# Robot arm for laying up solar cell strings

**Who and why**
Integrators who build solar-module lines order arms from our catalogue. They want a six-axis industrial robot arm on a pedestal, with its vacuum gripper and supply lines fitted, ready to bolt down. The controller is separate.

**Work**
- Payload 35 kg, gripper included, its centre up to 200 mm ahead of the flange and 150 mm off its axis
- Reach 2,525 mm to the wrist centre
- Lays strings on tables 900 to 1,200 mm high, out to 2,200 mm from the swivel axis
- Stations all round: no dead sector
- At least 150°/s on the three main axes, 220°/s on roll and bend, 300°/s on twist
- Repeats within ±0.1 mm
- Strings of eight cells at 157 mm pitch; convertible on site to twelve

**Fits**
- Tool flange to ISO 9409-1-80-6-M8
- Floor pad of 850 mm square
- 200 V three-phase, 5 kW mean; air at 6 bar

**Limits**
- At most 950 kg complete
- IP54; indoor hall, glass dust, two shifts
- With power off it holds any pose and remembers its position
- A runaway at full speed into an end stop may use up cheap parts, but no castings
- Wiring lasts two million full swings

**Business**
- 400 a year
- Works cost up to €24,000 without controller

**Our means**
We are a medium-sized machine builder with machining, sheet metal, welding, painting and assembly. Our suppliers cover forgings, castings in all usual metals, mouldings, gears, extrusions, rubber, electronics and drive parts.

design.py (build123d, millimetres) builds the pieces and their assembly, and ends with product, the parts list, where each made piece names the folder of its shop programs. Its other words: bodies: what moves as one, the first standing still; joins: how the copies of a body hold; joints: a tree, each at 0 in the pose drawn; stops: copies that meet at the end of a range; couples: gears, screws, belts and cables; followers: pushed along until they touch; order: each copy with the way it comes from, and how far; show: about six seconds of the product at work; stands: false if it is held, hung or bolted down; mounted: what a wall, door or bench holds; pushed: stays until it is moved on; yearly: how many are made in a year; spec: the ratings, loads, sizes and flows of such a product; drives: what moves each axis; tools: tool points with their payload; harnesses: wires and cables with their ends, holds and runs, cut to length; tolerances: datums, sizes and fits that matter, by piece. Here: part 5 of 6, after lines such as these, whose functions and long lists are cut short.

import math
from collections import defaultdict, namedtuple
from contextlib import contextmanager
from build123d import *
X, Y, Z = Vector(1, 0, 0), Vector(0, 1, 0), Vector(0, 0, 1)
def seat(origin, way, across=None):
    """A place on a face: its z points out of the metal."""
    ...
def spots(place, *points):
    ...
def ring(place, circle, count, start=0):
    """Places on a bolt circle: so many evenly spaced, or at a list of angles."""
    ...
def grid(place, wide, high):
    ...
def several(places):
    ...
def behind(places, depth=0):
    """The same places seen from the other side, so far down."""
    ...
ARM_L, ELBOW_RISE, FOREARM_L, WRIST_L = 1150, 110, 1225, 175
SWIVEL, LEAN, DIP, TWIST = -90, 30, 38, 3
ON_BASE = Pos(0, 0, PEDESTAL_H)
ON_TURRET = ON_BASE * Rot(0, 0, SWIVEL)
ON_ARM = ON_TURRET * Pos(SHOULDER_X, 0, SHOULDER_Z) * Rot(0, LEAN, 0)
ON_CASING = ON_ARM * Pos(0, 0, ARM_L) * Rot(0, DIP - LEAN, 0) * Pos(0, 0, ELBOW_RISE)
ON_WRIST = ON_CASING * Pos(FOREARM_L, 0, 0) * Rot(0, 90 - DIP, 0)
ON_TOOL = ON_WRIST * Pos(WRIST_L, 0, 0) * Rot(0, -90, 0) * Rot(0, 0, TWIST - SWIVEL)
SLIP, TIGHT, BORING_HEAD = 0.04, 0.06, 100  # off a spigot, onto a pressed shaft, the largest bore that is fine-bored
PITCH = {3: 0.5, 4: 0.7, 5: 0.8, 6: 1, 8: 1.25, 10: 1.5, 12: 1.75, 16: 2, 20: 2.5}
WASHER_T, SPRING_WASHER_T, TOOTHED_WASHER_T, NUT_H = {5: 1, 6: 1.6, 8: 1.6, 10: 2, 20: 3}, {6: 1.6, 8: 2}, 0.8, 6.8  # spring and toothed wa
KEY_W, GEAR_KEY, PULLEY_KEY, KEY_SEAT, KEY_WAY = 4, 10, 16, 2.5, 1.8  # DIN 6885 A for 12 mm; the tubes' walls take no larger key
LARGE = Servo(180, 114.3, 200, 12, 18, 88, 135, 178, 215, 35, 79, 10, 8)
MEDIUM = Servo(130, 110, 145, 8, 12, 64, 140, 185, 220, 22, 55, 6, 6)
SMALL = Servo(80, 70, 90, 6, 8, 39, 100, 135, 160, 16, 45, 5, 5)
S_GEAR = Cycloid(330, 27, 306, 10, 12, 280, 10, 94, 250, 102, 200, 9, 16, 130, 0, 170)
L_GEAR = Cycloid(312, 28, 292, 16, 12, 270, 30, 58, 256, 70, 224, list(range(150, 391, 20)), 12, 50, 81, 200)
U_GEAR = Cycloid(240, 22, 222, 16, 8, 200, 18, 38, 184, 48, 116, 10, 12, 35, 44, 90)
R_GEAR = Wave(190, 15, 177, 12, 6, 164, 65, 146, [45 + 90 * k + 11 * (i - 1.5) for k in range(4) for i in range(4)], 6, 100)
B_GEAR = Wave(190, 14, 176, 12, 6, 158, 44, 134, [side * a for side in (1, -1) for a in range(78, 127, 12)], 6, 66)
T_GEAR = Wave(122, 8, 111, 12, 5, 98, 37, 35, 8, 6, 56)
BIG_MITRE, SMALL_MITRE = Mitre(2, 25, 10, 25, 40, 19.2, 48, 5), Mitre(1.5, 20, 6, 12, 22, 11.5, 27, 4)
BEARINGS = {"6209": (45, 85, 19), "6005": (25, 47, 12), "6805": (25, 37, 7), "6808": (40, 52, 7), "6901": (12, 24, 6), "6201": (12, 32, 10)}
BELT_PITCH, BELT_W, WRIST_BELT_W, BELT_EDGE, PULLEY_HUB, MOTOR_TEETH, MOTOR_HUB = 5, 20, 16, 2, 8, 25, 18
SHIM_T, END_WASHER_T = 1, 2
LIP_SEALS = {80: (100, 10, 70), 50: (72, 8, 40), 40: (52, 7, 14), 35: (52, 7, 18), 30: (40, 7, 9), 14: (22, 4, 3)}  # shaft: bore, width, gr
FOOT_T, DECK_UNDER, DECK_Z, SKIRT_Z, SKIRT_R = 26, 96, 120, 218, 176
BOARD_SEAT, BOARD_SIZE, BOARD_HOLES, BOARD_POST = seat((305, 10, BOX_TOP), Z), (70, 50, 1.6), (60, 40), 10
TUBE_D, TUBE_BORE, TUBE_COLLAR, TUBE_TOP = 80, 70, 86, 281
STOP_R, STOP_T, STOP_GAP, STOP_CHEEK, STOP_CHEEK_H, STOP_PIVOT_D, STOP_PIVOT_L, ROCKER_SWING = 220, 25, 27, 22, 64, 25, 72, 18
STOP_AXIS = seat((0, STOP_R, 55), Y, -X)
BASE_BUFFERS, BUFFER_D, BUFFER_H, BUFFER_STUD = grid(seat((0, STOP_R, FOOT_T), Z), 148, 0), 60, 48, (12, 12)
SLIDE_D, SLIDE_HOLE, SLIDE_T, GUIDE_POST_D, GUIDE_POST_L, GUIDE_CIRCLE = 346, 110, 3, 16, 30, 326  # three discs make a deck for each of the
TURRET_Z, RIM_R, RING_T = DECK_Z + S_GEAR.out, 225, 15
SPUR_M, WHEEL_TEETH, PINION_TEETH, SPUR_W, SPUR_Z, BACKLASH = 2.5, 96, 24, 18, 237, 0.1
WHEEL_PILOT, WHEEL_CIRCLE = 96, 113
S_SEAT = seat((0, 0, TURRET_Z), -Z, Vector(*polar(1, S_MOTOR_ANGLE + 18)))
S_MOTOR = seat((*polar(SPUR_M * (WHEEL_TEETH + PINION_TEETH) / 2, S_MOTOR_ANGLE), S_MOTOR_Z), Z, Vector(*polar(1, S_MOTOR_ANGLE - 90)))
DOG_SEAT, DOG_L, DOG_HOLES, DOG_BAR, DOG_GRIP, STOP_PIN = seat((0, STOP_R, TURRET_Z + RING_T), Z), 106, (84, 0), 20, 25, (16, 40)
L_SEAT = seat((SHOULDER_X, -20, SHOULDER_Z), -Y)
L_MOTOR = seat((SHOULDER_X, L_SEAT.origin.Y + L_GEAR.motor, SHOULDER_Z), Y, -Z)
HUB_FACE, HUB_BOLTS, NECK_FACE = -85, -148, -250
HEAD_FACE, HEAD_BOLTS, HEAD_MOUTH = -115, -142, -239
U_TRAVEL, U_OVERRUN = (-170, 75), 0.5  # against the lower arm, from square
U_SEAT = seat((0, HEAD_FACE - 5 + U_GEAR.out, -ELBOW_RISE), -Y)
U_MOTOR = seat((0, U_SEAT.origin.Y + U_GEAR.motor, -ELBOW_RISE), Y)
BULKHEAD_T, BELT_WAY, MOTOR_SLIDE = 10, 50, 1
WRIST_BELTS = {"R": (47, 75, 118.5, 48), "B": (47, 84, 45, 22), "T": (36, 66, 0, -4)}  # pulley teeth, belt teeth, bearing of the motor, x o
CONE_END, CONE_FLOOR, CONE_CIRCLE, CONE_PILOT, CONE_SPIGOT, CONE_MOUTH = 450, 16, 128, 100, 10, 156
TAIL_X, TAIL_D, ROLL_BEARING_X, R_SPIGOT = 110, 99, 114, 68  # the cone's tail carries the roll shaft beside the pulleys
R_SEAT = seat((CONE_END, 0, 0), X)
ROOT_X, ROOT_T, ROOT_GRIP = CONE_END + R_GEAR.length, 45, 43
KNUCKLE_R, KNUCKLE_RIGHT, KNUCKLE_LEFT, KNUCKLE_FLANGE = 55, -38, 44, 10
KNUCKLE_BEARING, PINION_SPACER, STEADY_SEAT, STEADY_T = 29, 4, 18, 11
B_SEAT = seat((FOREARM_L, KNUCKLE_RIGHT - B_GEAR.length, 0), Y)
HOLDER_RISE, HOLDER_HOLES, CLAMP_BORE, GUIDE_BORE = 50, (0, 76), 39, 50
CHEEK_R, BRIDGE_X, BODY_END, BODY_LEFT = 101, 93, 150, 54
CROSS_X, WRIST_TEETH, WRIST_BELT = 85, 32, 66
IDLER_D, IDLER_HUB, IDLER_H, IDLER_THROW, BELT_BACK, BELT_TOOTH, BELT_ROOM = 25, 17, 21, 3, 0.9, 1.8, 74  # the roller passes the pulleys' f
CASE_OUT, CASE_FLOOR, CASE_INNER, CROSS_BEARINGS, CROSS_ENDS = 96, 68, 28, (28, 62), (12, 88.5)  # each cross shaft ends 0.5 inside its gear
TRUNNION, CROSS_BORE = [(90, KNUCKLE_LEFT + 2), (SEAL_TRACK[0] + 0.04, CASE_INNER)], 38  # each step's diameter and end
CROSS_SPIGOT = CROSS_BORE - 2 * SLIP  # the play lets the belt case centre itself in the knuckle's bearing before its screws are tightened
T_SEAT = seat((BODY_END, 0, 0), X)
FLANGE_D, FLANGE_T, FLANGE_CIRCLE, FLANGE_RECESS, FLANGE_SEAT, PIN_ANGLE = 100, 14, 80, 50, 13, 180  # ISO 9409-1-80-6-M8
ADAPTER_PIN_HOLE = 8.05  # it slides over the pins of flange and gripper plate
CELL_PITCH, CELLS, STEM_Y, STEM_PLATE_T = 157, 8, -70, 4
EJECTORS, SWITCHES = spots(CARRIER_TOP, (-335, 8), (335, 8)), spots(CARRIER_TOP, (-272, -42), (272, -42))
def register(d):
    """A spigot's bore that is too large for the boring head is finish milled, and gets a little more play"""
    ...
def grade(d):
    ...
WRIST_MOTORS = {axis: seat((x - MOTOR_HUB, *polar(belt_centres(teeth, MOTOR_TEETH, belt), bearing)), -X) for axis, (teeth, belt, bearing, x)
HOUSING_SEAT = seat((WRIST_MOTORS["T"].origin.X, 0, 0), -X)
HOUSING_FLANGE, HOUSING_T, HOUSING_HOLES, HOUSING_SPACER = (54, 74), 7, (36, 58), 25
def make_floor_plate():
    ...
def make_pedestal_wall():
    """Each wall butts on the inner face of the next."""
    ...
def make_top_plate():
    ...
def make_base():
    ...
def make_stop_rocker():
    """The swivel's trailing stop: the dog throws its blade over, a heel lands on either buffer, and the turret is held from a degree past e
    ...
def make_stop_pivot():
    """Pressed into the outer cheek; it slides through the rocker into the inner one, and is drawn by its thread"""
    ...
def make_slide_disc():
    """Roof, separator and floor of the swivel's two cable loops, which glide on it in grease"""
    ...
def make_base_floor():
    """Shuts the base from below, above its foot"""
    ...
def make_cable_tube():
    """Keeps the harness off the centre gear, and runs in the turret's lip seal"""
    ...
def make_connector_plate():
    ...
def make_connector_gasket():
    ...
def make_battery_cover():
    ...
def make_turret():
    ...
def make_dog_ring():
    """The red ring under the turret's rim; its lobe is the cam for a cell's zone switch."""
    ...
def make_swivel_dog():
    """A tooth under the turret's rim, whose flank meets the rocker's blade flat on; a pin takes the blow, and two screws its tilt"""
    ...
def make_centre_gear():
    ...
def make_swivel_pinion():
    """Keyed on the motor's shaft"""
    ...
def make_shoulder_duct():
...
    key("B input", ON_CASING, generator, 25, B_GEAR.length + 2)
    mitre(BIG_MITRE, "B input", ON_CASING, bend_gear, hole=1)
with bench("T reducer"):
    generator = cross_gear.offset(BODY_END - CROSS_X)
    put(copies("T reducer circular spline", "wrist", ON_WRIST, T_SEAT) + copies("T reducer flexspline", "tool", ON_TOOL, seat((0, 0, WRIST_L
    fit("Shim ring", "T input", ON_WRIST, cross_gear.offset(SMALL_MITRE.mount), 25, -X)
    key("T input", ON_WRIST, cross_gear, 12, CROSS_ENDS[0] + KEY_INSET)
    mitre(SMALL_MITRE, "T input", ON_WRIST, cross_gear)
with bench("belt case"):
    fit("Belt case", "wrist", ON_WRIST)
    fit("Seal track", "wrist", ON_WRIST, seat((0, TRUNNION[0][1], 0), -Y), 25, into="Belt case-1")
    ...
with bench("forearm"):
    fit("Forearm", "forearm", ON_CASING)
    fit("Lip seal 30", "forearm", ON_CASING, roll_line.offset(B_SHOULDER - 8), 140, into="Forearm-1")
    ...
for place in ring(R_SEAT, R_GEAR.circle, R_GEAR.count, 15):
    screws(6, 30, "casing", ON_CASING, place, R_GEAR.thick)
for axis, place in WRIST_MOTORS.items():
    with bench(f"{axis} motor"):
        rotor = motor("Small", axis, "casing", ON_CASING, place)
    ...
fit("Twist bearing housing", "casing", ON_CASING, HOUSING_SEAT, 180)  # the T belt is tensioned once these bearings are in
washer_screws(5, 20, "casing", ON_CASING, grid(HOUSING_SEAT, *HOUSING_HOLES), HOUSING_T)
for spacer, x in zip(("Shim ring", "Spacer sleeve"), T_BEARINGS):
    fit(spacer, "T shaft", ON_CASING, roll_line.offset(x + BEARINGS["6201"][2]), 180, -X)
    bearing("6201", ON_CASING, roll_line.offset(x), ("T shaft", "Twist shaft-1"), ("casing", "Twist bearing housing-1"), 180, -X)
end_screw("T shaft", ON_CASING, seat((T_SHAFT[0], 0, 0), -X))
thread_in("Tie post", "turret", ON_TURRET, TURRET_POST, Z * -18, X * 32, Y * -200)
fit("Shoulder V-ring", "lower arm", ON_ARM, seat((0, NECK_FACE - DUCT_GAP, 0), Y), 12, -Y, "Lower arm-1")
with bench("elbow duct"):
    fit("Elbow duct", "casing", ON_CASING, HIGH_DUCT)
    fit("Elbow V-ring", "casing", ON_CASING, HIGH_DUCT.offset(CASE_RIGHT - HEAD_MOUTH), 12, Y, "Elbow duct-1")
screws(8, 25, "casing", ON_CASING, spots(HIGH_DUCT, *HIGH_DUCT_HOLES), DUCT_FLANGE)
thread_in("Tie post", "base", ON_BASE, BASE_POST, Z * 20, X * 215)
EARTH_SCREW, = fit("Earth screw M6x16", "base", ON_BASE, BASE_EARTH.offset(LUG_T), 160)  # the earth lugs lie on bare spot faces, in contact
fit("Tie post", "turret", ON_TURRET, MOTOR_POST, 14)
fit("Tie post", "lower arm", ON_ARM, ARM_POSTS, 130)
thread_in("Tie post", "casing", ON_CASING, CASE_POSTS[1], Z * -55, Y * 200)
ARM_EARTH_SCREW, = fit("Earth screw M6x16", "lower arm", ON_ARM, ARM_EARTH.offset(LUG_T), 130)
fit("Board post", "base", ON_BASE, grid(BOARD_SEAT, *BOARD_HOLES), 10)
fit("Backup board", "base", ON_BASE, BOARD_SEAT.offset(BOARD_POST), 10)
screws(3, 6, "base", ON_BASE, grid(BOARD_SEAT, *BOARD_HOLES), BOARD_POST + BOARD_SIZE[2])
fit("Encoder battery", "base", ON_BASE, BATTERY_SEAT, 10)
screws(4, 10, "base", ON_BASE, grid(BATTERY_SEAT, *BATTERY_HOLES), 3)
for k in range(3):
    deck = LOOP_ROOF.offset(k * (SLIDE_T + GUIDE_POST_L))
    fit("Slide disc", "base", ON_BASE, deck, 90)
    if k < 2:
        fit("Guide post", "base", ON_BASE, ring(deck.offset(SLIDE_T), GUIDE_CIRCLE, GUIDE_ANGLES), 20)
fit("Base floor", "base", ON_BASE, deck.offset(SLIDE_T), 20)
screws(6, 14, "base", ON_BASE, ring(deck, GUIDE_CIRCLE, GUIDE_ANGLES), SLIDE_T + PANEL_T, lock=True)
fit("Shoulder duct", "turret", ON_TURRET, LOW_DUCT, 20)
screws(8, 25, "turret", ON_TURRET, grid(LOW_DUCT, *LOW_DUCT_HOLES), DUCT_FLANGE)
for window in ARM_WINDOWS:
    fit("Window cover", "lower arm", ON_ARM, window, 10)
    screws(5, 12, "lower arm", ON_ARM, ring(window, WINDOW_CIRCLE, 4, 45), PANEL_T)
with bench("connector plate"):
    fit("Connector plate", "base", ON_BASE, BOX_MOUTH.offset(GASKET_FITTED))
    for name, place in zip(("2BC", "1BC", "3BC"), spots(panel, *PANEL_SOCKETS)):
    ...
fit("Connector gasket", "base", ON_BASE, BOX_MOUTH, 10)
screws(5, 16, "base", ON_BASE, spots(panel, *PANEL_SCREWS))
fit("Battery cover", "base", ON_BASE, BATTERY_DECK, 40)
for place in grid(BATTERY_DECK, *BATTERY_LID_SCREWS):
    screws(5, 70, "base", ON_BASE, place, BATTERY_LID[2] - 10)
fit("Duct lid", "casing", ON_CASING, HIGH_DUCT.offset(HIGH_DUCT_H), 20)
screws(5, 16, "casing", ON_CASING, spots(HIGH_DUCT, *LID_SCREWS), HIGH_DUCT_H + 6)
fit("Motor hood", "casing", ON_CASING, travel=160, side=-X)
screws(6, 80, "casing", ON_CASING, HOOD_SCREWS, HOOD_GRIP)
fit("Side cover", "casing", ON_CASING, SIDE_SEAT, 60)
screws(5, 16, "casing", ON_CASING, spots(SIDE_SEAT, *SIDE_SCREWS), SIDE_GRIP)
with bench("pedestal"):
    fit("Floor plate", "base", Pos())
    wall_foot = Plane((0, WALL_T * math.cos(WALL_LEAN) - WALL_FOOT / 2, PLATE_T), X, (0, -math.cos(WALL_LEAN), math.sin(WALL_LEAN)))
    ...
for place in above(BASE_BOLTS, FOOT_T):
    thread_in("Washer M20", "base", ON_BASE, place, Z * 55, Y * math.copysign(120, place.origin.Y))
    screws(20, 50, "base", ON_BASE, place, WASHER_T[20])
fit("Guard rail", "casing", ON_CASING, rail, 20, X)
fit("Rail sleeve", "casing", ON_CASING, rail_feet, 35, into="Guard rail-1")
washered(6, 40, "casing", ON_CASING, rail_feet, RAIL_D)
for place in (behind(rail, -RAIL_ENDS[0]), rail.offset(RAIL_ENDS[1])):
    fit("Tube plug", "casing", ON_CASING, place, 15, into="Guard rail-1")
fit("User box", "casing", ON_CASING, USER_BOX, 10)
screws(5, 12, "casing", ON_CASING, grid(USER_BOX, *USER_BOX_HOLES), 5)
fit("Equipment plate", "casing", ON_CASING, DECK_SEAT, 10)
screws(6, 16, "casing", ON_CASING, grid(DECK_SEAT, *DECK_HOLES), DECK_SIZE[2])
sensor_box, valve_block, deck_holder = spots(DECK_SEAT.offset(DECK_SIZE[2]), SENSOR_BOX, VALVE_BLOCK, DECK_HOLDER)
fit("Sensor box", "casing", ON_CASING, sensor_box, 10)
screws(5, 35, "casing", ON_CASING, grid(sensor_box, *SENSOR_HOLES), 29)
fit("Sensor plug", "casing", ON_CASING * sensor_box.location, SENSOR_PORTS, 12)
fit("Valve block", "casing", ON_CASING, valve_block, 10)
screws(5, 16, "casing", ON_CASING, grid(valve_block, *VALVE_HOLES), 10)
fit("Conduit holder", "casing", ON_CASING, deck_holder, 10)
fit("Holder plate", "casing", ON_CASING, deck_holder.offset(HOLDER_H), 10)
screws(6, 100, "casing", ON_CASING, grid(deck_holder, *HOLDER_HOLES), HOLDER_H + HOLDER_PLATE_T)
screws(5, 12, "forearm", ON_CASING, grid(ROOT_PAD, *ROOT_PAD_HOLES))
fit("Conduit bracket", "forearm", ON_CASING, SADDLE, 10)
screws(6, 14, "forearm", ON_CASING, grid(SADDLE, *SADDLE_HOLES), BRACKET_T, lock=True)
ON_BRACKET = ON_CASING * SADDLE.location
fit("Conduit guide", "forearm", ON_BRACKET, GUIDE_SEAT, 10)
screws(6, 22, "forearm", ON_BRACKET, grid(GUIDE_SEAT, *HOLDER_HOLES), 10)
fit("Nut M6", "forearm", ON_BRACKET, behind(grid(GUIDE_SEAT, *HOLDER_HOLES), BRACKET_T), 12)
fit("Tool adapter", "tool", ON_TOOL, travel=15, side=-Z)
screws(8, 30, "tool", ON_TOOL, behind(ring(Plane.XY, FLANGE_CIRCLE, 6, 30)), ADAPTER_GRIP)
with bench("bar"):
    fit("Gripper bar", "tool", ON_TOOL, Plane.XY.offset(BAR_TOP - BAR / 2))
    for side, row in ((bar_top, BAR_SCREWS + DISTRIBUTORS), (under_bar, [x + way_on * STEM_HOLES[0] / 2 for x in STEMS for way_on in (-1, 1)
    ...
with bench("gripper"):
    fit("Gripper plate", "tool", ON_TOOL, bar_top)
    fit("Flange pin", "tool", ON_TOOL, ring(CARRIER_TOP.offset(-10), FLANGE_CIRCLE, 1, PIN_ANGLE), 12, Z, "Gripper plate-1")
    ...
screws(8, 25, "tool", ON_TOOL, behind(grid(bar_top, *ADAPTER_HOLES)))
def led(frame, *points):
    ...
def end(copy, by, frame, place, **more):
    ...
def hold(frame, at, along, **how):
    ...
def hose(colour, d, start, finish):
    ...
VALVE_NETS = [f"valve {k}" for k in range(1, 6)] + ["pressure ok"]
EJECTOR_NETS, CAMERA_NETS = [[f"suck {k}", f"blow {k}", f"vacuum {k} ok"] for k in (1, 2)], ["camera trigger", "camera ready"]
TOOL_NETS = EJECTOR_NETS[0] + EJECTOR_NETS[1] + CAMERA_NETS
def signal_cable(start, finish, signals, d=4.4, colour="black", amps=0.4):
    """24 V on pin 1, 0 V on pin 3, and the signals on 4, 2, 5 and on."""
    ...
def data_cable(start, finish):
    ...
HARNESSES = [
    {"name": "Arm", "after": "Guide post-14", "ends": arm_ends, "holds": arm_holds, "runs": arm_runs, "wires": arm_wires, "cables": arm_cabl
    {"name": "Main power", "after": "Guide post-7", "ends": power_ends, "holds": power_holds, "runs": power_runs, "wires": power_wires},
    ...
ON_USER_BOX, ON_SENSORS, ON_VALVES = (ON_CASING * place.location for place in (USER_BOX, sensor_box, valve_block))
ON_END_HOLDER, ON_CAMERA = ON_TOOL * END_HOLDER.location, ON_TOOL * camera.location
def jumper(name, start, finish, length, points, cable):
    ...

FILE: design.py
jumper("Valve air", end("User box-1", "fitting", ON_USER_BOX, USER_OUTLETS[0]), end("Valve block-1", "fitting", ON_VALVES, seat((20, 52, 18), Y)), 495,
       led(ON_CASING, (270, 140, -25), (313, 150, 25), (297, 150, 95), (230, 155, 172), (141, 155, 176)), hose("red", 8, "a", "b"))
jumper("Valve supply", end("User box-1", "lead", ON_USER_BOX, USER_OUTLETS[1]), end("Valve block-1", "M12 12", ON_VALVES, seat((-6, 52, 18), Y)), 735,
       led(ON_CASING, (270, 165, -55), (345, 190, -75), (399, 200, -17), (342, 200, 65), (227, 205, 147), (115, 205, 168)), signal_cable("a", "b", TOOL_NETS, 7, amps=1))
jumper("Camera link", end("User box-1", "lead", ON_USER_BOX, seat((44, -8, 28), X)), end("Valve block-1", "M12 4", ON_VALVES, seat((-26, 52, 18), Y)), 360,
       led(ON_CASING, (235, 225, 75), (150, 235, 150), (70, 215, 172)), data_cable("a", "b"))
jumper("Sensor trunk", end("User box-1", "M12 8", ON_USER_BOX, seat((14, 20, 39), Y)), end("Sensor box-1", "lead", ON_SENSORS, seat((66, 0, 16), X)), 285,
       led(ON_CASING, (257, 95, 165), (250, 30, 148), (235, -40, 160)), signal_cable("a", "b", VALVE_NETS, 6))
for k, port in enumerate(SENSOR_PORTS):
    gland = seat((-30 + 12 * k, -44, 66), Z)
    crest = (Vector(point(ON_SENSORS, port.offset(85 + 8 * (k % 2)))) + Vector(point(ON_VALVES, gland.offset(55)))) / 2
    jumper(f"Sensor lead {k + 1}", end("Sensor box-1", "M12 4", ON_SENSORS, port.offset(40), drawn=f"Sensor plug-{k + 1}", keyed="label"), end("Valve block-1", "lead", ON_VALVES, gland), 145,
           led(Pos(), crest), signal_cable("a", "b", [VALVE_NETS[k]], 4, "grey", 0.05))
eye = seat((0, 0, HOLDER_RISE), X)
dress_ends = {"camera feed": end("Valve block-1", "lead", ON_VALVES, seat((36, -4, 48), X)), "camera": end("Camera-1", "M12 4", ON_CAMERA, seat((-78, -14, 12), -X), keyed="A-coded"),
              "data feed": end("Valve block-1", "lead", ON_VALVES, seat((36, -8, 38), X)), "camera data": end("Camera-1", "M12 4", ON_CAMERA, seat((-78, 14, 12), -X), keyed="D-coded")}
dress_runs = [["camera feed", 68, "elbow"], ["tool", 275, *led(ON_TOOL, (-212, -28, 0), (-175, -90, -18), (-125, -111, -50)), "camera"],
              ["data feed", 69, "elbow"], ["tool", 300, *led(ON_TOOL, (-215, -30, 0), (-175, -110, -25), (-120, -139, -52)), "camera data"]]
dress_cables = [signal_cable("camera feed", "camera", CAMERA_NETS), data_cable("data feed", "camera data")]
for k, side in enumerate((-1, 1)):
    on_ejector = ON_TOOL * EJECTORS[k].location
    dress_ends.update({f"air {k + 1}": end("Valve block-1", "fitting", ON_VALVES, seat((36, -20, 34 + 12 * k), X)), f"feed {k + 1}": end("Valve block-1", "lead", ON_VALVES, seat((36, -36, 36 + 10 * k), X)),
                       f"ejector air {k + 1}": end(f"Vacuum ejector-{k + 1}", "fitting", on_ejector, seat((-38 * side, 12, 22), X * -side)),
                       f"ejector {k + 1}": end(f"Vacuum ejector-{k + 1}", "M8 5", on_ejector, seat((-38 * side, -8, 22), X * -side), keyed="length")})
    round_flange = led(ON_TOOL, (-200, 60, -5), (-120, 85, -8), (0, 80, -8), (150, 30, -8)) if side > 0 else []
    dress_runs += [[f"air {k + 1}", (69, 67)[k], "elbow"], [f"feed {k + 1}", 71, "elbow"], ["tool", (145, 635)[k], *round_flange, f"ejector air {k + 1}"], ["tool", (115, 610)[k], *round_flange, f"ejector {k + 1}"]]
    dress_cables += [hose("blue", 6, f"air {k + 1}", f"ejector air {k + 1}"), signal_cable(f"feed {k + 1}", f"ejector {k + 1}", EJECTOR_NETS[k], 4.8)]
# The conduit slides through its guide, so that its two bows share the slack for roll, bend and twist
first_bow = led(ON_CASING, (335, 65, 185), (455, 165, 130), (565, 280, 85), (705, 360, 90), (855, 350, 145), (955, 250, 225))
through_guide = led(ON_BRACKET * GUIDE_SEAT.location, *[eye.offset(x).origin for x in (-40, 0, 40)])
second_bow = led(ON_CASING, (1060, -10, 295), (1115, -105, 355), (1175, -215, 360), (1225, -265, 260), (1240, -220, 145), (1250, -165, 30))
dress_runs.append({"via": ["elbow", 2050, *first_bow, *through_guide, *second_bow, "tool"], "cover": "conduit 29"})
dress_holds = {"elbow": hold(ON_CASING * deck_holder.location, eye.origin, X, by="Conduit holder-1"),
               "tool": hold(ON_END_HOLDER, END_EYE.origin, -END_EYE.z_dir, by="Conduit end holder-1")}
HARNESSES.append({"name": "Dress pack", "ends": dress_ends, "holds": dress_holds, "runs": dress_runs, "cables": dress_cables})

# Vacuum hoses on the bar
for k, side in enumerate((-1, 1)):
    ejector, on_ejector = f"Vacuum ejector-{k + 1}", ON_TOOL * EJECTORS[k].location
    inner, outer = (1, 0) if side < 0 else (2, 3)

    def port(block_no, facing, y):
        return end(f"Vacuum distributor-{block_no + 1}", "fitting", ON_TOOL * distributors[block_no].location, seat((28 * facing * side, y, 26), X * facing * side))

    def loop(*points):
        return led(ON_TOOL, *[(side * x, y, z) for x, y, z in points])

    def stem_top(n):
        no = CELLS - 1 - n if side > 0 else n
        return end(f"Suction stem-{no + 1}", "fitting", ON_TOOL, stems[no].offset(STEM_UP))

    outlets = [end(ejector, "fitting", on_ejector, seat((side * x, y, 44), Z)) for x, y in ((31, 12), (31, -12), (-31, -12), (-31, 12))]
    for n, (colour, start, finish, length, points) in enumerate((
            ("red", outlets[0], port(inner, 1, 0), 390, loop((385, 15, 95), (455, 5, 120), (515, 0, 60), (495, 0, -5))),
            ("blue", port(inner, 1, -24), port(outer, -1, -24), 96, []), ("blue", port(inner, 1, 24), port(outer, -1, 24), 96, []),
            ("blue", port(inner, -1, -24), end(f"Vacuum switch-{k + 1}", "fitting", ON_TOOL * SWITCHES[k].location, seat((20 * side, 8, 16), X * side)), 104, []),
            ("blue", port(outer, 1, -24), stem_top(0), 480, loop((680, -20, -5), (716, -15, 50), (660, -20, 100), (580, -50, 70), (550, -70, 0))),
            ("blue", outlets[1], stem_top(1), 235, loop((372, -20, 70), (390, -62, 55))),
            ("blue", outlets[2], stem_top(2), 275, loop((292, -20, 80), (245, -62, 62))),
            ("blue", outlets[3], stem_top(3), 455, loop((300, 0, 95), (270, -75, 80), (170, -95, 25), (95, -82, 5))))):
        jumper(f"Vacuum hose {8 * k + n + 1}", start, finish, length, points, hose(colour, 6, "a", "b"))
    jumper(f"Switch lead {k + 1}", end(f"Vacuum switch-{k + 1}", "lead", ON_TOOL, SWITCHES[k].offset(40)), end(ejector, "lead", on_ejector, seat((side * 10, -24, 30), -Y)), 160,
           loop((290, -55, 45), (335, -60, 15)), signal_cable("a", "b", EJECTOR_NETS[k][2:], 3.5, amps=0.05))


# ---- Pieces
GREY, BLACK = "#d4d2d6 paint", "#1c1c1e paint"
IRON, CAST_ALU, ALU, STEEL, GEAR_STEEL = "ductile iron", "aluminium A356", "aluminium 6061-T6", "mild steel S235", "alloy steel 42CrMo4"
MADE = {
    "Floor plate": (STEEL, BLACK), "Pedestal wall": (STEEL, BLACK), "Top plate": (STEEL, BLACK),
    "Base": (IRON, "#939598 paint"), "Cable tube": ("steel C45", "steel"), "Connector plate": (STEEL, "#939598 paint"), "Connector gasket": ("rubber NBR", "black rubber"),
    "Battery cover": (CAST_ALU, "#939598 paint"), "Backup board": ("FR4", "green"), "Base floor": (STEEL, "#939598 paint"), "Slide disc": ("acetal (POM)", "white plastic"),
    "Stop rocker": ("structural steel S355", "zinc steel"), "Stop pivot": ("alloy steel 42CrMo4", "blackened steel"), "Swivel dog": ("structural steel S355", "zinc steel"),
    "Turret": (IRON, GREY), "Dog ring": (STEEL, "#b3122a paint"), "Centre gear": (GEAR_STEEL, "steel"), "Swivel pinion": (GEAR_STEEL, "steel"), "Shoulder duct": (CAST_ALU, GREY),
    "Lower arm": (IRON, GREY), "Window cover": (STEEL, GREY),
    "Elbow casing": (CAST_ALU, GREY), "Elbow duct": (CAST_ALU, GREY), "Duct lid": (CAST_ALU, GREY), "Motor hood": (CAST_ALU, GREY), "Side cover": (CAST_ALU, GREY), "Root cone": (CAST_ALU, GREY),
    "Equipment plate": (ALU, BLACK), "Guard rail": (ALU, "#e6e6ea paint"),
    "Forearm": (CAST_ALU, GREY), "Roll shaft": ("steel C45", "steel"), "Bend shaft": ("steel C45", "steel"), "Twist shaft": ("hardened shaft steel", "steel"),
    "Bend pinion shaft": ("steel C45", "steel"), "Steady ring": (ALU, "aluminium"), "Twist bearing housing": ("steel C45", "blackened steel"),
    "Conduit bracket": ("structural steel S355", "#70777c paint"),
    "Wrist body": (CAST_ALU, GREY), "Belt case": (ALU, GREY), "Belt cover": (STEEL, GREY), "Cross shaft": ("steel C45", "steel"), "Cheek cover": (ALU, GREY), "Grease port plate": (STEEL, GREY),
    "Tool flange": ("steel C45", "#8f8a55 zinc steel"),
    "Tool adapter": (ALU, "aluminium"), "Gripper plate": (ALU, "aluminium"), "Gripper bar": ("aluminium 6063-T6", "aluminium"), "Scale strip": ("stainless steel 304", "stainless steel"), "Stem bracket": (ALU, "aluminium"),
}
PIECES = {name: {"folder": name.lower().replace(" ", "_"), "material": material, "finish": finish} for name, (material, finish) in MADE.items()}


def threads(places, d, depth, male=False, pitch=None):
    return [{"male": male, "d": d, "pitch": pitch or PITCH[d], "from": point(Pos(), p), "to": point(Pos(), p.offset(-depth))} for p in several(places)]


def buy(piece, sold_as, grams, finish="steel", material="steel", **more):
    PIECES[piece] = {"bought": sold_as, "grams": grams, "finish": finish, "material": material, **more}


PIECES.update({name: {"bought": "ISO4762 " + name.split()[2].rstrip(",")} for name in PLACES if name.startswith("Cap screw")})
for size in ("M4x10", "M4x12", "M5x16", "M6x16", "M6x30", "M6x35", "M6x40", "M8x25", "M12x80"):
    PIECES[f"Cap screw {size}"]["finish"] = "zinc steel"
PIECES["Earth bolt"] = {"bought": "ISO4017 M8x50", "finish": "zinc steel"}
PIECES.update({name: {"bought": "BEARING " + name.split()[1]} for name in PLACES if name.startswith("Bearing")})
PIECES.update({name: {"bought": sold_as} for name, sold_as in {"Washer M20": "ISO7089 M20", "Nut M6": "ISO4032 M6", "Nut M8": "ISO4032 M8", "Stem nut": "ISO4035 M10x1",
                                                              "Washer M6": "ISO7089 M6", "Washer M8": "ISO7089 M8",
                                                              "Set screw M5, thread lock": "ISO4026 M5x6", "Set screw M4, thread lock": "ISO4026 M4x5", "Base pin": "ISO2338 12x45",
                                                              "Flange pin": "ISO2338 8x16", "Pinion screw, thread lock": "ISO7380 M8x20"}.items()})
for d, length, grams in ((5, 20, 4.6), (6, 60, 16), (10, 40, 37)):
    buy(f"Washer screw M{d}x{length}, thread lock", f"socket cap screw M{d}x{length} with captive washer, ISO 10644", grams, "zinc steel", threads=threads(Plane.XY, d, length - WASHER_T[d], True))
for size, m, sold_as, grams in (("Large", LARGE, "AC servo motor 200 V 4.4 kW, 28 N m, 71 N m peak, 4500 rpm, with 24 V brake 43 N m, absolute encoder and oil seal", (13000, 6000, 3400, 600)),
                                ("Medium", MEDIUM, "AC servo motor 200 V 1.8 kW, 11.5 N m, 29 N m peak, 4800 rpm, with 24 V brake 19 N m, absolute encoder and oil seal", (6200, 2600, 1800, 400)),
                                ("Small", SMALL, "AC servo motor 200 V 750 W, 2.4 N m, 7.2 N m peak, 5000 rpm, with 24 V brake 2.4 N m and absolute encoder", (1700, 700, 600, 150))):
    for part, weight in zip(("stator", "rotor", "brake", "encoder"), grams):
        buy(f"{size} motor {part}", sold_as, weight, "steel" if part == "rotor" else BLACK)
    PIECES[f"{size} motor rotor"]["threads"] = threads(Plane.XY.offset(m.reach), m.end_screw, 20)
RATIO = {"S": 35, "L": 141, "U": 161, "R": 50, "B": 50, "T": 50}
for axis, g, sold_as, grams, third in (("S", S_GEAR, "hollow cycloidal reducer 200C with main bearings, 35 to 1, 1960 N m", (20000, 29000, 4000), "input"),
                                       ("L", L_GEAR, "cycloidal reducer 320E with main bearings, 141 to 1, 3136 N m", (7600, 33500, 800), "input gear"),
                                       ("U", U_GEAR, "cycloidal reducer 110E with main bearings, 161 to 1, 1078 N m", (5000, 11500, 300), "input gear")):
    buy(f"{axis} reducer case", sold_as, grams[0])
    buy(f"{axis} reducer carrier", sold_as, grams[1], threads=threads(ring(Plane.XY.offset(g.out), g.out_circle, g.out_holes), g.out_screw, 2 * g.out_screw))
    buy(f"{axis} reducer {third}", sold_as, grams[2])
    PIECES[f"{axis} case O-ring"], PIECES[f"{axis} carrier O-ring"] = {"bought": f"ORING {g.body + 2}x{CORD}"}, {"bought": f"ORING {g.seal}x{CORD}"}
PIECES["S reducer input"]["threads"] = threads(behind(ring(Plane.XY, WHEEL_CIRCLE, 6, 18), SPUR_Z - TURRET_Z), 6, 15)
for axis, sold_as, grams in (("R", "strain wave reducer, hollow unit 45, sealed and greased, with two crossed roller bearings (154 and 134) and input bearings, 50 to 1, 176 N m", (3700, 6200, 1200)),
                             ("B", "strain wave reducer, flat unit 45 with crossed roller bearing and input shaft, 50 to 1, 176 N m", (1700, 3300, 700)),
                             ("T", "strain wave reducer, flat unit 32 with crossed roller bearing and input shaft, 50 to 1, 78 N m", (900, 1100, 500))):
    for part, weight in zip(("flexspline", "circular spline", "wave generator"), grams):
        buy(f"{axis} reducer {part}", sold_as, weight, GREY if axis == "R" and part != "wave generator" else "steel")
for axis, g in (("R", R_GEAR), ("B", B_GEAR)):
    PIECES[f"{axis} reducer circular spline"]["threads"] = threads(ring(Plane.XY.offset(g.length), g.out_circle, g.out_holes), 6, 17)
PIECES["T reducer flexspline"]["threads"] = threads(ring(Plane.XY.offset(TWIST_OUT), T_GEAR.out_circle, T_GEAR.out_holes), 6, 14)
PIECES["R reducer wave generator"]["threads"] = threads(ROLL_SET_SCREW.offset(2.5), 5, 8.5)
PIECES["T reducer wave generator"]["threads"] = threads(seat((0, 0, CROSS_X + CROSS_ENDS[0] - BODY_END), -Z), 4, 9)
buy("Large mitre gear", "stock mitre gear, module 2, 25 teeth, hardened, bore 25 with 4 mm keyway and two M5 holes", 210, threads=threads(mitre_set_screws(BIG_MITRE), 5, 6))
buy("Small mitre gear", "stock mitre gear, module 1.5, 20 teeth, hardened, bore 12 with keyway and M4 hole", 42, threads=threads(mitre_set_screws(SMALL_MITRE), 4, 5))
buy("Motor pulley", f"timing pulley AT5, {MOTOR_TEETH} teeth, {BELT_W} mm belt, flanged, bore 16, keyway", 78, "aluminium", ALU, threads=threads(MOTOR_SET_SCREW, 5, 6))
for axis, bore_d, hub, grams in (("R", 45, True, 535), ("B", 25, False, 675), ("T", 12, True, 440)):
    teeth, belt = WRIST_BELTS[axis][:2]
    buy(f"{axis} pulley", f"steel timing pulley AT5, {teeth} teeth, {BELT_W} mm belt, bore {bore_d}, 4 mm keyway", grams, threads=threads(pulley_set_screw(bore_d, hub), 5, 6))
    buy(f"{axis} belt", f"timing belt AT5, {BELT_W} wide, endless, {belt * BELT_PITCH} long, {belt} teeth", round(belt / 3), "black rubber", "rubber", flexible=True)
buy("Wrist pulley", f"steel timing pulley AT5, {WRIST_TEETH} teeth, {WRIST_BELT_W} mm belt, flanged, bore 12, keyway", 280)
buy("Wrist belt", f"timing belt AT5, {WRIST_BELT_W} wide, endless, {WRIST_BELT * BELT_PITCH} long, {WRIST_BELT} teeth", 18, "black rubber", "rubber", flexible=True)
for d, (outer_d, wide, grams) in LIP_SEALS.items():
    buy(f"Lip seal {d}", f"rotary shaft seal {d} x {outer_d} x {wide}, type A, fkm", grams, "black rubber", "rubber")
buy("Parallel key", f"parallel key DIN6885 A 4 x 4 x {GEAR_KEY}, steel C45", 1.2)
buy("Pulley key", f"parallel key DIN6885 A 4 x 4 x {PULLEY_KEY}, steel C45", 1.9)
buy("Needle bearing", "drawn cup needle bearing HK1214-2RS, 12 x 16 x 14, sealed and greased", 7)
buy("Thrust washer", "thrust washer 12 x 22 x 1, oil-filled sintered bronze", 2, "bronze", "sintered bronze")
buy("Large shim ring", "shim ring DIN988 25 x 35 x 1", 4)
buy("Pinion spacer", "spacer ring 25 x 30 x 4, ground in steps of 0.05", 7)
buy("Shim ring", "shim ring DIN988 12 x 18 x 1", 1)
buy("Pinion washer", "shaft end disc 8.4 x 42 x 5.5 with a pilot, hardened", 49)
buy("End washer", "shaft end washer 4.3 x 16 x 2, hardened", 3)
buy("Earth screw M6x16", "socket cap screw M6x16 with captive spring and plain washers, DIN 6900", 7.5, "zinc steel", threads=threads(Plane.XY, 6, 16 - WASHER_T[6] - SPRING_WASHER_T[6], True))
buy("Spring washer M8", "spring washer DIN127 B M8", 1.6, "zinc steel", "spring steel")
buy("Toothed washer M8", "serrated lock washer DIN6798 A M8", 0.8, "zinc steel", "spring steel")
buy("Guide post", f"round standoff M6 x {GUIDE_POST_L}, {GUIDE_POST_D} across, male and female, polyamide with brass threads", 12, "white plastic", "PA6",
    threads=threads(Plane.XY, 6, 12, True) + threads(Plane.XY.offset(GUIDE_POST_L), 6, 11))
buy("Spacer ring", "spacer ring 25 x 28 x 1.5", 1.5)
buy("Circlip", "shaft circlip DIN 471 45 x 1.75, groove 42.5 x 1.85", 7, "blackened spring steel", "spring steel", flexible=True)
buy("Small circlip", "shaft circlip DIN 471 25 x 1.2, groove 23.9 x 1.3", 1.9, "blackened spring steel", "spring steel", flexible=True)
buy("Spacer sleeve", f"spacer sleeve 12.2 x 16 x {HOUSING_SPACER}", 16)
buy("Seal track", "needle bearing inner ring IR 35 x 40 x 17 EGS, 58 HRC, plunge ground to Ra 0.3 for a lip seal", 39)
buy("Bore circlip", "bore circlip DIN 472 47 x 1.75, groove 49.5 x 1.85", 7, "blackened spring steel", "spring steel", flexible=True)
for piece in ("Elbow stop pin", "Dog pin"):
    buy(piece, "hardened dowel pin ISO 8734 {} x {}".format(*STOP_PIN), 63)
buy("Elbow stop buffer", "two-way crash buffer 90 x 46 x 17, steel core and crush tubes in polyurethane, 600 J over 14 mm, 55 kN at most", 290, "black rubber")
buy("Rail sleeve", "knurled compression limiter 6.4 x 9 x 30", 7, "zinc steel")
for piece, grams in (("Idler hub", 33), ("Idler roller", 36)):
    buy(piece, f"eccentric belt idler {IDLER_D} x 18 on sealed needles, {IDLER_THROW} throw", grams)
for piece, size in (("Shoulder V-ring", 130), ("Elbow V-ring", 140)):
    buy(piece, f"V-ring V-{size}L, nbr", 11, "black rubber", "rubber")
buy("Sealing cap", "sealing end cap 55 x 8, nbr on steel", 20, "black rubber", "rubber")
buy("Grease plug", "taper screw plug DIN906 M10x1", 4, GREY, threads=threads(Plane.XY.offset(2), 10, 8, True, 1))
buy("Eye bolt", "eye bolt DIN580 M16", 280, GREY, threads=threads(Plane.XY, 16, 27, True))
buy("Stop buffer", "crash buffer 60 x 48 with M12 stud, steel crush tube in polyurethane under a striking plate, 2.9 kJ over 24 mm, 160 kN at most", 470, "black rubber", threads=threads(Plane.XY, *BUFFER_STUD, True))
buy("Grommet", "rubber grommet for a 40 mm hole, bore 32", 12, "black rubber", "rubber")
buy("Tie post", "hexagon standoff M6 x 50, male", 34, "zinc steel", threads=threads(Plane.XY, 6, 10, True))
buy("Board post", "hexagon standoff M3 x 10, male and female", 2, "brass", "brass", threads=threads(Plane.XY, 3, 6, True) + threads(Plane.XY.offset(BOARD_POST), 3, 7))
buy("Encoder battery", "lithium battery pack 3.6 V 8 Ah with lead", 90, "black plastic", "plastic")
for socket, insert, contacts in (("Bulkhead socket", "Socket insert", "24 crimp contacts of 16 A"), ("Power socket", "Power insert", "12 crimp contacts of 40 A, to 10 mm2"),
                                 ("Signal socket", "Signal insert", "42 gilt crimp contacts of 10 A")):
    buy(socket, f"heavy-duty bulkhead socket, size 10 B, keyed, lever-locked, with {contacts}", 95, "grey paint", "aluminium")
    buy(insert, PIECES[socket]["bought"], 70, "grey plastic", "plastic")
for (piece, (thread, _)), kind, grams in zip(PLUGS.items(), ("6 pins, 70 A, with a conduit gland", "6 pins, 28 A", "8 pins, 3 A, with a screen clamp"), (380, 130, 70)):
    buy(piece, f"angled circular plug M{thread}, {kind}, keyed", grams, BLACK, "zinc", threads=threads(Plane.XY, thread, 8, pitch=1))
for size, m in (("Large", LARGE), ("Medium", MEDIUM)):
    for part, socket, plug in zip(("stator", "encoder"), motor_sockets(m), motor_plugs(m)):
        PIECES[f"{size} motor {part}"]["threads"] = threads(socket, PLUGS[plug][0], 11, True, 1)
buy("Sensor plug", "moulded circular plug M12, 4 pins, A-coded", 14, "#b9bbbe plastic", "brass", threads=threads(Plane.XY, 12, 8, True, 1))
buy("User socket", "circular panel feed-through socket M20, 17 pins", 40, "nickel", "brass", threads=threads(Plane.XY, 20, 14, True, 1.5))
buy("Data socket", "Ethernet panel feed-through M12 D-coded, M16 thread", 30, "nickel", "brass", threads=threads(Plane.XY, 16, 14, True, 1.5))
buy("Air inlet", "bulkhead air fitting M16 for 8 mm hose", 35, "nickel", "brass", threads=threads(Plane.XY, 16, 14, True, 1.5))
buy("Lock nut M20", "hex lock nut M20x1.5, 24 across flats, 3 high", 5, "nickel", "brass", threads=threads(Plane.XY.offset(3), 20, 3, pitch=1.5))
buy("Lock nut M16", "hex lock nut M16x1.5, 19 across flats, 2.8 high", 3, "nickel", "brass", threads=threads(Plane.XY.offset(2.8), 16, 2.8, pitch=1.5))
buy("Tube plug", "ribbed tube end plug with knob for 30 x 3 tube", 9, "#c9c9cf plastic", "TPE")
buy("User box", "user junction box with signal and Ethernet sockets and air outlet", 220, "black plastic", "plastic")
buy("Sensor box", "sensor and actuator distribution box 24 V, six M12 ports, with trunk lead", 260, "#e8b414 plastic", "plastic", threads=threads(SENSOR_PORTS, 12, 10, pitch=1))
buy("Valve block", "valve manifold, five solenoid valves 24 V 1 W and a pressure switch, each with its lead, and a feed-through terminal box", 850, "#e4e4e6 plastic", "aluminium")
buy("Conduit holder", "dress pack holder for conduit NW 29", 150, "black plastic", "PA6")
buy("Holder plate", "cover plate 92 x 32 x 3 for the dress pack holder", 67, "zinc steel")
buy("Conduit guide", "dress pack holder with a sliding sleeve for conduit NW 29", 130, "black plastic", "PA6")
buy("Conduit end holder", "dress pack end holder on an angled base for conduit NW 29", 380, "black plastic", "PA6")
buy("Vacuum ejector", "vacuum ejector with supply and blow-off valves 24 V 1 W, and a port for its vacuum switch", 280, "#d8d2c4 plastic", "plastic")
buy("Vacuum switch", "digital vacuum switch 24 V", 60, "#33363a plastic", "plastic")
buy("Vacuum distributor", "distributor block with six push-in fittings for 6 mm hose", 170, "aluminium", "aluminium")
buy("Blanking plug", "blanking plug 6 mm for push-in fittings", 1, "black plastic", "plastic")
buy("Camera", "vision camera 24 V 5 W with Ethernet, lens and lens cover", 330, "#f0cf12 paint", "aluminium", threads=threads(behind(grid(Plane.XY, *CAMERA_HOLES)), 4, 10))
buy("Camera lens", PIECES["Camera"]["bought"], 120, "black plastic", "plastic")
buy("Suction stem", "spring stem M10x1 with bellows suction cup 30 mm", 30, "nickel", "brass", threads=threads(Plane.XY.offset(22), 10, 22, True, 1))
buy("Suction cup", PIECES["Suction stem"]["bought"], 3, "#e9e4d8 plastic", "silicone")
buy("Slot nut", "slot nut M8 for slot 8", 16, "zinc steel", threads=threads(Plane.XY.offset(3), 8, 7.6))
buy("Bar end cap", "ribbed end cap with buffer knob for profile 60 x 60", 30, "black plastic", "TPE")


# ---- Joints
def hinge(name, on, moves, frame, axis, ends=None):
    return {"name": name, "type": "hinge", "on": on, "moves": moves, "at": point(frame, axis), "axis": way(frame, axis), **({"range": ends} if ends else {})}


BEND, TURN = 90 - DIP, PIN_ANGLE + SWIVEL - TWIST

JOINTS = [  # the bare robot's ranges; with bar and conduit on, the cell's soft limits hold R, B and T closer
    hinge("S", "base", "turret", ON_TURRET, Plane.XY.offset(TURRET_Z - 40), [-180 + SWIVEL, 180 + SWIVEL]),
    hinge("L", "turret", "lower arm", ON_ARM, seat((0, -40, 0), Y), [-90 - LEAN, 135 - LEAN]),
    hinge("U", "lower arm", "casing", ON_ARM, seat((0, -90, ARM_L), Y), [limit + LEAN - DIP for limit in U_TRAVEL]),
    hinge("R", "casing", "forearm", ON_CASING, R_SEAT.offset(9), [-360, 360]),
    hinge("B", "forearm", "wrist", ON_WRIST, seat((0, 0, 0), Y), [-125 - BEND, 125 - BEND]),
    hinge("T", "wrist", "tool", ON_WRIST, T_SEAT, [-360 - TURN, 360 - TURN]),
    hinge("S stop", "base", "stop rocker", ON_BASE, STOP_AXIS, [-2 * ROCKER_SWING, 0]),
    hinge("S input", "turret", "S input", ON_TURRET, Plane.XY.offset(TURRET_Z - 40)),
    hinge("S rotor", "turret", "S rotor", ON_TURRET, S_MOTOR),
    hinge("L rotor", "turret", "L rotor", ON_TURRET, L_MOTOR),
    hinge("U rotor", "casing", "U rotor", ON_CASING, U_MOTOR),
    hinge("R shaft", "casing", "R shaft", ON_CASING, roll_line.offset(ROLL_BEARING_X)),
    hinge("B input", "forearm", "B input", ON_CASING, bend_gear.offset(60)),
    hinge("B shaft", "forearm", "B shaft", ON_CASING, roll_line.offset(FOREARM_L - 54)),
    hinge("T input", "wrist", "T input", ON_WRIST, T_SEAT.offset(-25)),
    hinge("T lower cross", "wrist", "T lower cross", ON_WRIST, cross_pinion.offset(50)),
    hinge("T upper cross", "forearm", "T upper cross", ON_CASING, twist_gear.offset(50)),
    hinge("T shaft", "forearm", "T shaft", ON_CASING, roll_line.offset(FOREARM_L - 34)),
    *[hinge(f"{axis} rotor", "casing", f"{axis} rotor", ON_CASING, behind(place)[0]) for axis, place in WRIST_MOTORS.items()],
]
COUPLES = [
    {"follows": "S input", "drive": "S", "ratio": -RATIO["S"], "between": ["S reducer input-1", "S reducer carrier-1"], "unit": True},
    {"follows": "S rotor", "drive": "S input", "ratio": -WHEEL_TEETH / PINION_TEETH, "between": ["Swivel pinion-1", "Centre gear-1"]},
    {"follows": "L rotor", "drive": "L", "ratio": RATIO["L"], "between": ["L reducer input gear-1", "L reducer carrier-1"], "unit": True},
    {"follows": "U rotor", "drive": "U", "ratio": -RATIO["U"], "between": ["U reducer input gear-1", "U reducer carrier-1"], "unit": True},
    {"follows": "R shaft", "drive": "R", "ratio": RATIO["R"] + 1, "between": ["R reducer wave generator-1", "R reducer circular spline-1"], "unit": True},  # the circular spline is the output
    {"follows": "R rotor", "drive": "R shaft", "between": ["Motor pulley-1", "R pulley-1"], "belt": "R belt-1"},
    {"follows": "B input", "drive": "B", "ratio": RATIO["B"], "between": ["B reducer wave generator-1", "B reducer flexspline-1"], "unit": True},
    {"follows": "B shaft", "drive": "B input", "ratio": 1, "between": ["Large mitre gear-2", "Large mitre gear-1"]},
    {"follows": "B rotor", "drive": "B shaft", "between": ["Motor pulley-2", "B pulley-1"], "belt": "B belt-1"},
    {"follows": "T input", "drive": "T", "ratio": -RATIO["T"], "between": ["T reducer wave generator-1", "T reducer flexspline-1"], "unit": True},
    {"follows": "T lower cross", "drive": "T input", "ratio": -1, "between": ["Small mitre gear-4", "Small mitre gear-2"]},
    {"follows": "T upper cross", "drive": "T lower cross", "between": ["Wrist pulley-1", "Wrist pulley-2"], "belt": "Wrist belt-1"},
    {"follows": "T shaft", "drive": "T upper cross", "ratio": 1, "between": ["Small mitre gear-1", "Small mitre gear-3"]},
    {"follows": "T rotor", "drive": "T shaft", "between": ["Motor pulley-3", "T pulley-1"], "belt": "T belt-1"},
]
# S, L and U are rated by their reducers; stretched out with 35 kg on the flange, gripper included, L holds 2900 N m and U 900
# A wrist motor's belt has 11 teeth in mesh, and carries 770 N from rest and 385 N at full speed;
# rated torque or the brake pull 120 N, a joint's peak 265 N, and the motor's own peak 360 N. The wrist belt carries 670 and 335 N, and T's peak pulls 210 N
DRIVES = [
    {"joint": "S", "by": ["Large motor stator-1", "Large motor rotor-1"], "rated": 1960, "peak": 4900, "speed": 170, "brake": True},
    {"joint": "L", "by": ["Large motor stator-2", "Large motor rotor-2"], "rated": 3136, "peak": 7800, "speed": 170, "brake": True},
    {"joint": "U", "by": ["Medium motor stator-1", "Medium motor rotor-1"], "rated": 1078, "peak": 2695, "speed": 170, "brake": True},
    {"joint": "R", "by": ["Small motor stator-1", "Small motor rotor-1"], "rated": 170, "peak": 380, "speed": 250, "brake": True},
    {"joint": "B", "by": ["Small motor stator-2", "Small motor rotor-2"], "rated": 165, "peak": 360, "speed": 250, "brake": True, "with": "R"},
    {"joint": "T", "by": ["Small motor stator-3", "Small motor rotor-3"], "rated": 78, "peak": 200, "speed": 350, "brake": True, "with": "B"},  # its motor turns with R too
]


def located(face_point, *bores, position=0.05, size=None):
    """Datum A is the face that the piece seats on, B its first bore, from which the others are placed; each bore is (place, diameter), or (place, diameter, its own position)."""
    walls = [point(Pos(), spots(place.offset(-2.5), ((register(d) if d > BORING_HEAD else d) / 2, 0))[0]) for place, d, *_ in bores]
    datum, *others = [{"at": at, "size": size or grade(d), "ra": 1.6} for at, (_, d, *_) in zip(walls, bores)]
    return {"general": "ISO 2768-mK", "datums": [list(face_point), walls[0]], "features": [datum] + [{**other, "position": (*own, position)[0]} for other, (_, _, *own) in zip(others, bores[1:])]}


flange_face = seat((0, 0, 0), -Z)
TOLERANCES = {
    "Base": located((0, 200, 0), (Plane.XY.offset(DECK_Z + 4), S_GEAR.carrier), (Plane.XY.offset(DECK_Z), TUBE_D)),
    # Calibration takes up where the L axis lies; the L motor's seat is centred on a bore that is cut with the reducer's seat, so the two stray together
    "Turret": located((0, 170, TURRET_Z), (S_SEAT, S_GEAR.body), (S_MOTOR, LARGE.spigot), (L_SEAT, L_GEAR.body), (L_MOTOR, LARGE.spigot), position=0.08),
    "Lower arm": located((0, HUB_FACE - 5, 115), (seat((0, HUB_FACE, 0), Y), L_GEAR.carrier), (seat((0, HEAD_FACE, ARM_L), Y), U_GEAR.carrier), position=0.2),  # calibration takes up the length
    "Elbow casing": located((103, U_SEAT.origin.Y, -ELBOW_RISE), (U_SEAT, U_GEAR.body), (U_MOTOR, MEDIUM.spigot), (cone, CONE_PILOT), (HOUSING_SEAT, BELT_WAY)),
    # Each seat lies within 0.04 of the B axis: the belt case centres itself in its bearing, and picked shims set the mitre gears
    "Forearm": located((FOREARM_L, KNUCKLE_RIGHT, 45), (seat((FOREARM_L, KNUCKLE_RIGHT, 0), -Y), B_GEAR.pilot), (seat((FOREARM_L, KNUCKLE_LEFT, 0), Y), BEARINGS["6808"][1]),
                       (seat((B_SHOULDER + 8, 0, 0), X), BEARINGS["6005"][1]), (seat((ROOT_X, 0, 0), -X), R_GEAR.pilot, 0.1), position=0.08),
    "Wrist body": located((0, B_SEAT.origin.Y + B_GEAR.thick, 88), (cheek, B_GEAR.flange), (seat((CROSS_X, BODY_LEFT, 0), Y), CROSS_BORE), (T_SEAT, T_GEAR.body), position=0.03),
    "Belt case": located((120, BODY_LEFT, 0), (seat((CROSS_X, BODY_LEFT, 0), Y), CROSS_SPIGOT), (seat((0, KNUCKLE_LEFT, 0), Y), TRUNNION[-1][0]), position=0.03, size="h7"),
    "Tool flange": located((30, 0, 0), (flange_face, FLANGE_RECESS), (ring(flange_face, FLANGE_CIRCLE, 1, PIN_ANGLE)[0], 8), position=0.03),
    "Tool adapter": {"general": "ISO 2768-mK", "datums": [[30, 0, 0], [(FLANGE_RECESS - SLIP) / 2, 0, 2]],
                     "features": [{"at": point(Pos(), ring(Plane.XY.offset(-2.5), FLANGE_CIRCLE + ADAPTER_PIN_HOLE, 1, PIN_ANGLE)[0]), "size": "H7", "position": 0.06}]},
}


def placed(piece, shape):
    return [place * shape for place in PLACES[piece]]


if __name__ == "__main__":
    assembly = Compound(children=[
        *placed("Floor plate", make_floor_plate()),  # Floor plate
        *placed("Pedestal wall", make_pedestal_wall()),  # Pedestal wall
        *placed("Top plate", make_top_plate()),  # Top plate
        *placed("Centre gear", make_centre_gear()),  # Centre gear
        *placed("Turret", make_turret()),  # Turret
        *placed("Dog ring", make_dog_ring()),  # Dog ring
        *placed("Base", make_base()),  # Base
        *placed("Cable tube", make_cable_tube()),  # Cable tube
        *placed("Swivel pinion", make_swivel_pinion()),  # Swivel pinion
        *placed("Lower arm", make_lower_arm()),  # Lower arm
        *placed("Elbow casing", make_elbow_casing()),  # Elbow casing
        *placed("Root cone", make_root_cone()),  # Root cone
        *placed("Twist shaft", make_twist_shaft()),  # Twist shaft
        *placed("Twist bearing housing", make_twist_bearing_housing()),  # Twist bearing housing
        *placed("Steady ring", make_steady_ring()),  # Steady ring
        *placed("Bend pinion shaft", make_bend_pinion_shaft()),  # Bend pinion shaft
        *placed("Bend shaft", make_bend_shaft()),  # Bend shaft
        *placed("Belt case", make_belt_case()),  # Belt case
        *placed("Cross shaft", make_cross_shaft()),  # Cross shaft
        *placed("Forearm", make_forearm()),  # Forearm
        *placed("Wrist body", make_wrist_body()),  # Wrist body
        *placed("Cheek cover", make_cheek_cover()),  # Cheek cover
        *placed("Grease port plate", make_grease_port_plate()),  # Grease port plate
        *placed("Belt cover", make_belt_cover()),  # Belt cover
        *placed("Tool flange", make_tool_flange()),  # Tool flange
        *placed("Roll shaft", make_roll_shaft()),  # Roll shaft
        *placed("Base floor", make_base_floor()),  # Base floor
        *placed("Slide disc", make_slide_disc()),  # Slide disc
        *placed("Stop rocker", make_stop_rocker()),  # Stop rocker
        *placed("Stop pivot", make_stop_pivot()),  # Stop pivot
        *placed("Swivel dog", make_swivel_dog()),  # Swivel dog
        *placed("Shoulder duct", make_shoulder_duct()),  # Shoulder duct
        *placed("Elbow duct", make_elbow_duct()),  # Elbow duct
        *placed("Window cover", make_window_cover()),  # Window cover
        *placed("Backup board", make_backup_board()),  # Backup board
        *placed("Connector plate", make_connector_plate()),  # Connector plate
        *placed("Connector gasket", make_connector_gasket()),  # Connector gasket
        *placed("Battery cover", make_battery_cover()),  # Battery cover
        *placed("Duct lid", make_duct_lid()),  # Duct lid
        *placed("Motor hood", make_motor_hood()),  # Motor hood
        *placed("Side cover", make_side_cover()),  # Side cover
        *placed("Guard rail", make_guard_rail()),  # Guard rail
        *placed("Equipment plate", make_equipment_plate()),  # Equipment plate
        *placed("Conduit bracket", make_conduit_bracket()),  # Conduit bracket
        *placed("Tool adapter", make_tool_adapter()),  # Tool adapter
        *placed("Gripper plate", make_gripper_plate()),  # Gripper plate
        *placed("Gripper bar", make_gripper_bar()),  # Gripper bar
        *placed("Scale strip", make_scale_strip()),  # Scale strip
        *placed("Stem bracket", make_stem_bracket()),  # Stem bracket
        *placed("S reducer case", make_cycloid_case(S_GEAR)),  # S reducer case
        *placed("S reducer carrier", make_cycloid_carrier(S_GEAR)),  # S reducer carrier
        *placed("S reducer input", make_swivel_input()),  # S reducer input
        *placed("S case O-ring", make_o_ring(S_GEAR.body + 2, CORD)),  # S case O-ring
        *placed("S carrier O-ring", make_o_ring(S_GEAR.seal, CORD)),  # S carrier O-ring
        *placed("Lip seal 80", make_lip_seal(80)),  # Lip seal 80
        *placed("Base pin", make_dowel(12, 45)),  # Base pin
        *placed("Washer M20", make_washer(21, 37, WASHER_T[20])),  # Washer M20
        *placed("Grease plug", make_grease_plug()),  # Grease plug
        *placed("Stop buffer", make_buffer()),  # Stop buffer
        *placed("Grommet", make_grommet()),  # Grommet
        *placed("Large motor stator", make_motor_stator(LARGE)),  # Large motor stator
        *placed("Large motor brake", make_motor_brake(LARGE)),  # Large motor brake
        *placed("Large motor encoder", make_motor_encoder(LARGE)),  # Large motor encoder
        *placed("Large motor rotor", make_motor_rotor(LARGE)),  # Large motor rotor
        *placed("Large power plug", make_angled_plug(*PLUGS["Large power plug"])),  # Large power plug
        *placed("Power plug", make_angled_plug(*PLUGS["Power plug"])),  # Power plug
        *placed("Encoder plug", make_angled_plug(*PLUGS["Encoder plug"])),  # Encoder plug
        *placed("Pinion washer", make_pinion_washer()),  # Pinion washer
        *placed("Pinion screw, thread lock", make_button_screw(8, 20)),  # Pinion screw, thread lock
        *placed("L reducer case", make_cycloid_case(L_GEAR)),  # L reducer case
        *placed("L reducer carrier", make_cycloid_carrier(L_GEAR)),  # L reducer carrier
        *placed("L case O-ring", make_o_ring(L_GEAR.body + 2, CORD)),  # L case O-ring
        *placed("L carrier O-ring", make_o_ring(L_GEAR.seal, CORD)),  # L carrier O-ring
        *placed("Lip seal 50", make_lip_seal(50)),  # Lip seal 50
        *placed("L reducer input gear", make_input_gear(L_GEAR, LARGE, 56)),  # L reducer input gear
        *placed("Eye bolt", make_eye_bolt()),  # Eye bolt
        *placed("U reducer case", make_cycloid_case(U_GEAR)),  # U reducer case
        *placed("U reducer carrier", make_cycloid_carrier(U_GEAR)),  # U reducer carrier
        *placed("U case O-ring", make_o_ring(U_GEAR.body + 2, CORD)),  # U case O-ring
        *placed("U carrier O-ring", make_o_ring(U_GEAR.seal, CORD)),  # U carrier O-ring
        *placed("Medium motor stator", make_motor_stator(MEDIUM)),  # Medium motor stator
        *placed("Medium motor brake", make_motor_brake(MEDIUM)),  # Medium motor brake
        *placed("Medium motor encoder", make_motor_encoder(MEDIUM)),  # Medium motor encoder
        *placed("Medium motor rotor", make_motor_rotor(MEDIUM)),  # Medium motor rotor
        *placed("U reducer input gear", make_input_gear(U_GEAR, MEDIUM, 21)),  # U reducer input gear
        *placed("Tie post", make_tie_post()),  # Tie post
        *placed("Lip seal 40", make_lip_seal(40)),  # Lip seal 40
        *placed("Lip seal 35", make_lip_seal(35)),  # Lip seal 35
        *placed("Lip seal 30", make_lip_seal(30)),  # Lip seal 30
        *placed("Lip seal 14", make_lip_seal(14)),  # Lip seal 14
        *placed("Needle bearing", make_washer(SPINDLE_D + SLIP, NEEDLE_D, NEEDLE_W)),  # Needle bearing
        *placed("Thrust washer", make_washer(12.2, 22, 1)),  # Thrust washer
        *placed("Parallel key", make_key(GEAR_KEY)),  # Parallel key
        *placed("Pulley key", make_key(PULLEY_KEY)),  # Pulley key
        *placed("Small mitre gear", make_mitre_gear(SMALL_MITRE)),  # Small mitre gear
        *placed("Set screw M4, thread lock", make_set_screw(4, 5)),  # Set screw M4, thread lock
        *placed("Bearing 6005 inner ring", make_bearing_ring("6005", False)),  # Bearing 6005 inner ring
        *placed("Bearing 6005 outer ring", make_bearing_ring("6005", True)),  # Bearing 6005 outer ring
        *placed("Large mitre gear", make_mitre_gear(BIG_MITRE)),  # Large mitre gear
        *placed("Set screw M5, thread lock", make_set_screw(5, 6)),  # Set screw M5, thread lock
        *placed("B reducer flexspline", make_wave_flexspline(B_GEAR)),  # B reducer flexspline
        *placed("B reducer circular spline", make_wave_circular_spline(B_GEAR)),  # B reducer circular spline
        *placed("B reducer wave generator", make_bend_wave_generator()),  # B reducer wave generator
        *placed("T reducer circular spline", make_twist_circular_spline()),  # T reducer circular spline
        *placed("T reducer flexspline", make_twist_flexspline()),  # T reducer flexspline
        *placed("T reducer wave generator", make_twist_wave_generator()),  # T reducer wave generator
        *placed("Bearing 6901 inner ring", make_bearing_ring("6901", False)),  # Bearing 6901 inner ring
        *placed("Bearing 6901 outer ring", make_bearing_ring("6901", True)),  # Bearing 6901 outer ring
        *placed("Shim ring", make_washer(12.1, 18, SHIM_T)),  # Shim ring
        *placed("Large shim ring", make_washer(25.1, 35, SHIM_T)),  # Large shim ring
        *placed("Pinion spacer", make_washer(25.1, 30, PINION_SPACER)),  # Pinion spacer
        *placed("Bore circlip", make_bore_circlip()),  # Bore circlip
        *placed("Wrist pulley", make_wrist_pulley()),  # Wrist pulley
        *placed("End washer", make_washer(4.3, 16, END_WASHER_T)),  # End washer
        *placed("Dog pin", make_dowel(*STOP_PIN)),  # Dog pin
        *placed("Elbow stop pin", make_dowel(*STOP_PIN)),  # Elbow stop pin
        *placed("Elbow stop buffer", make_elbow_buffer()),  # Elbow stop buffer
        *placed("Guide post", make_guide_post()),  # Guide post
        *placed("Washer M8", make_washer(8.4, 16, WASHER_T[8])),  # Washer M8
        *placed("Earth screw M6x16", make_washer_screw(6, 16, SPRING_WASHER_T[6])),  # Earth screw M6x16
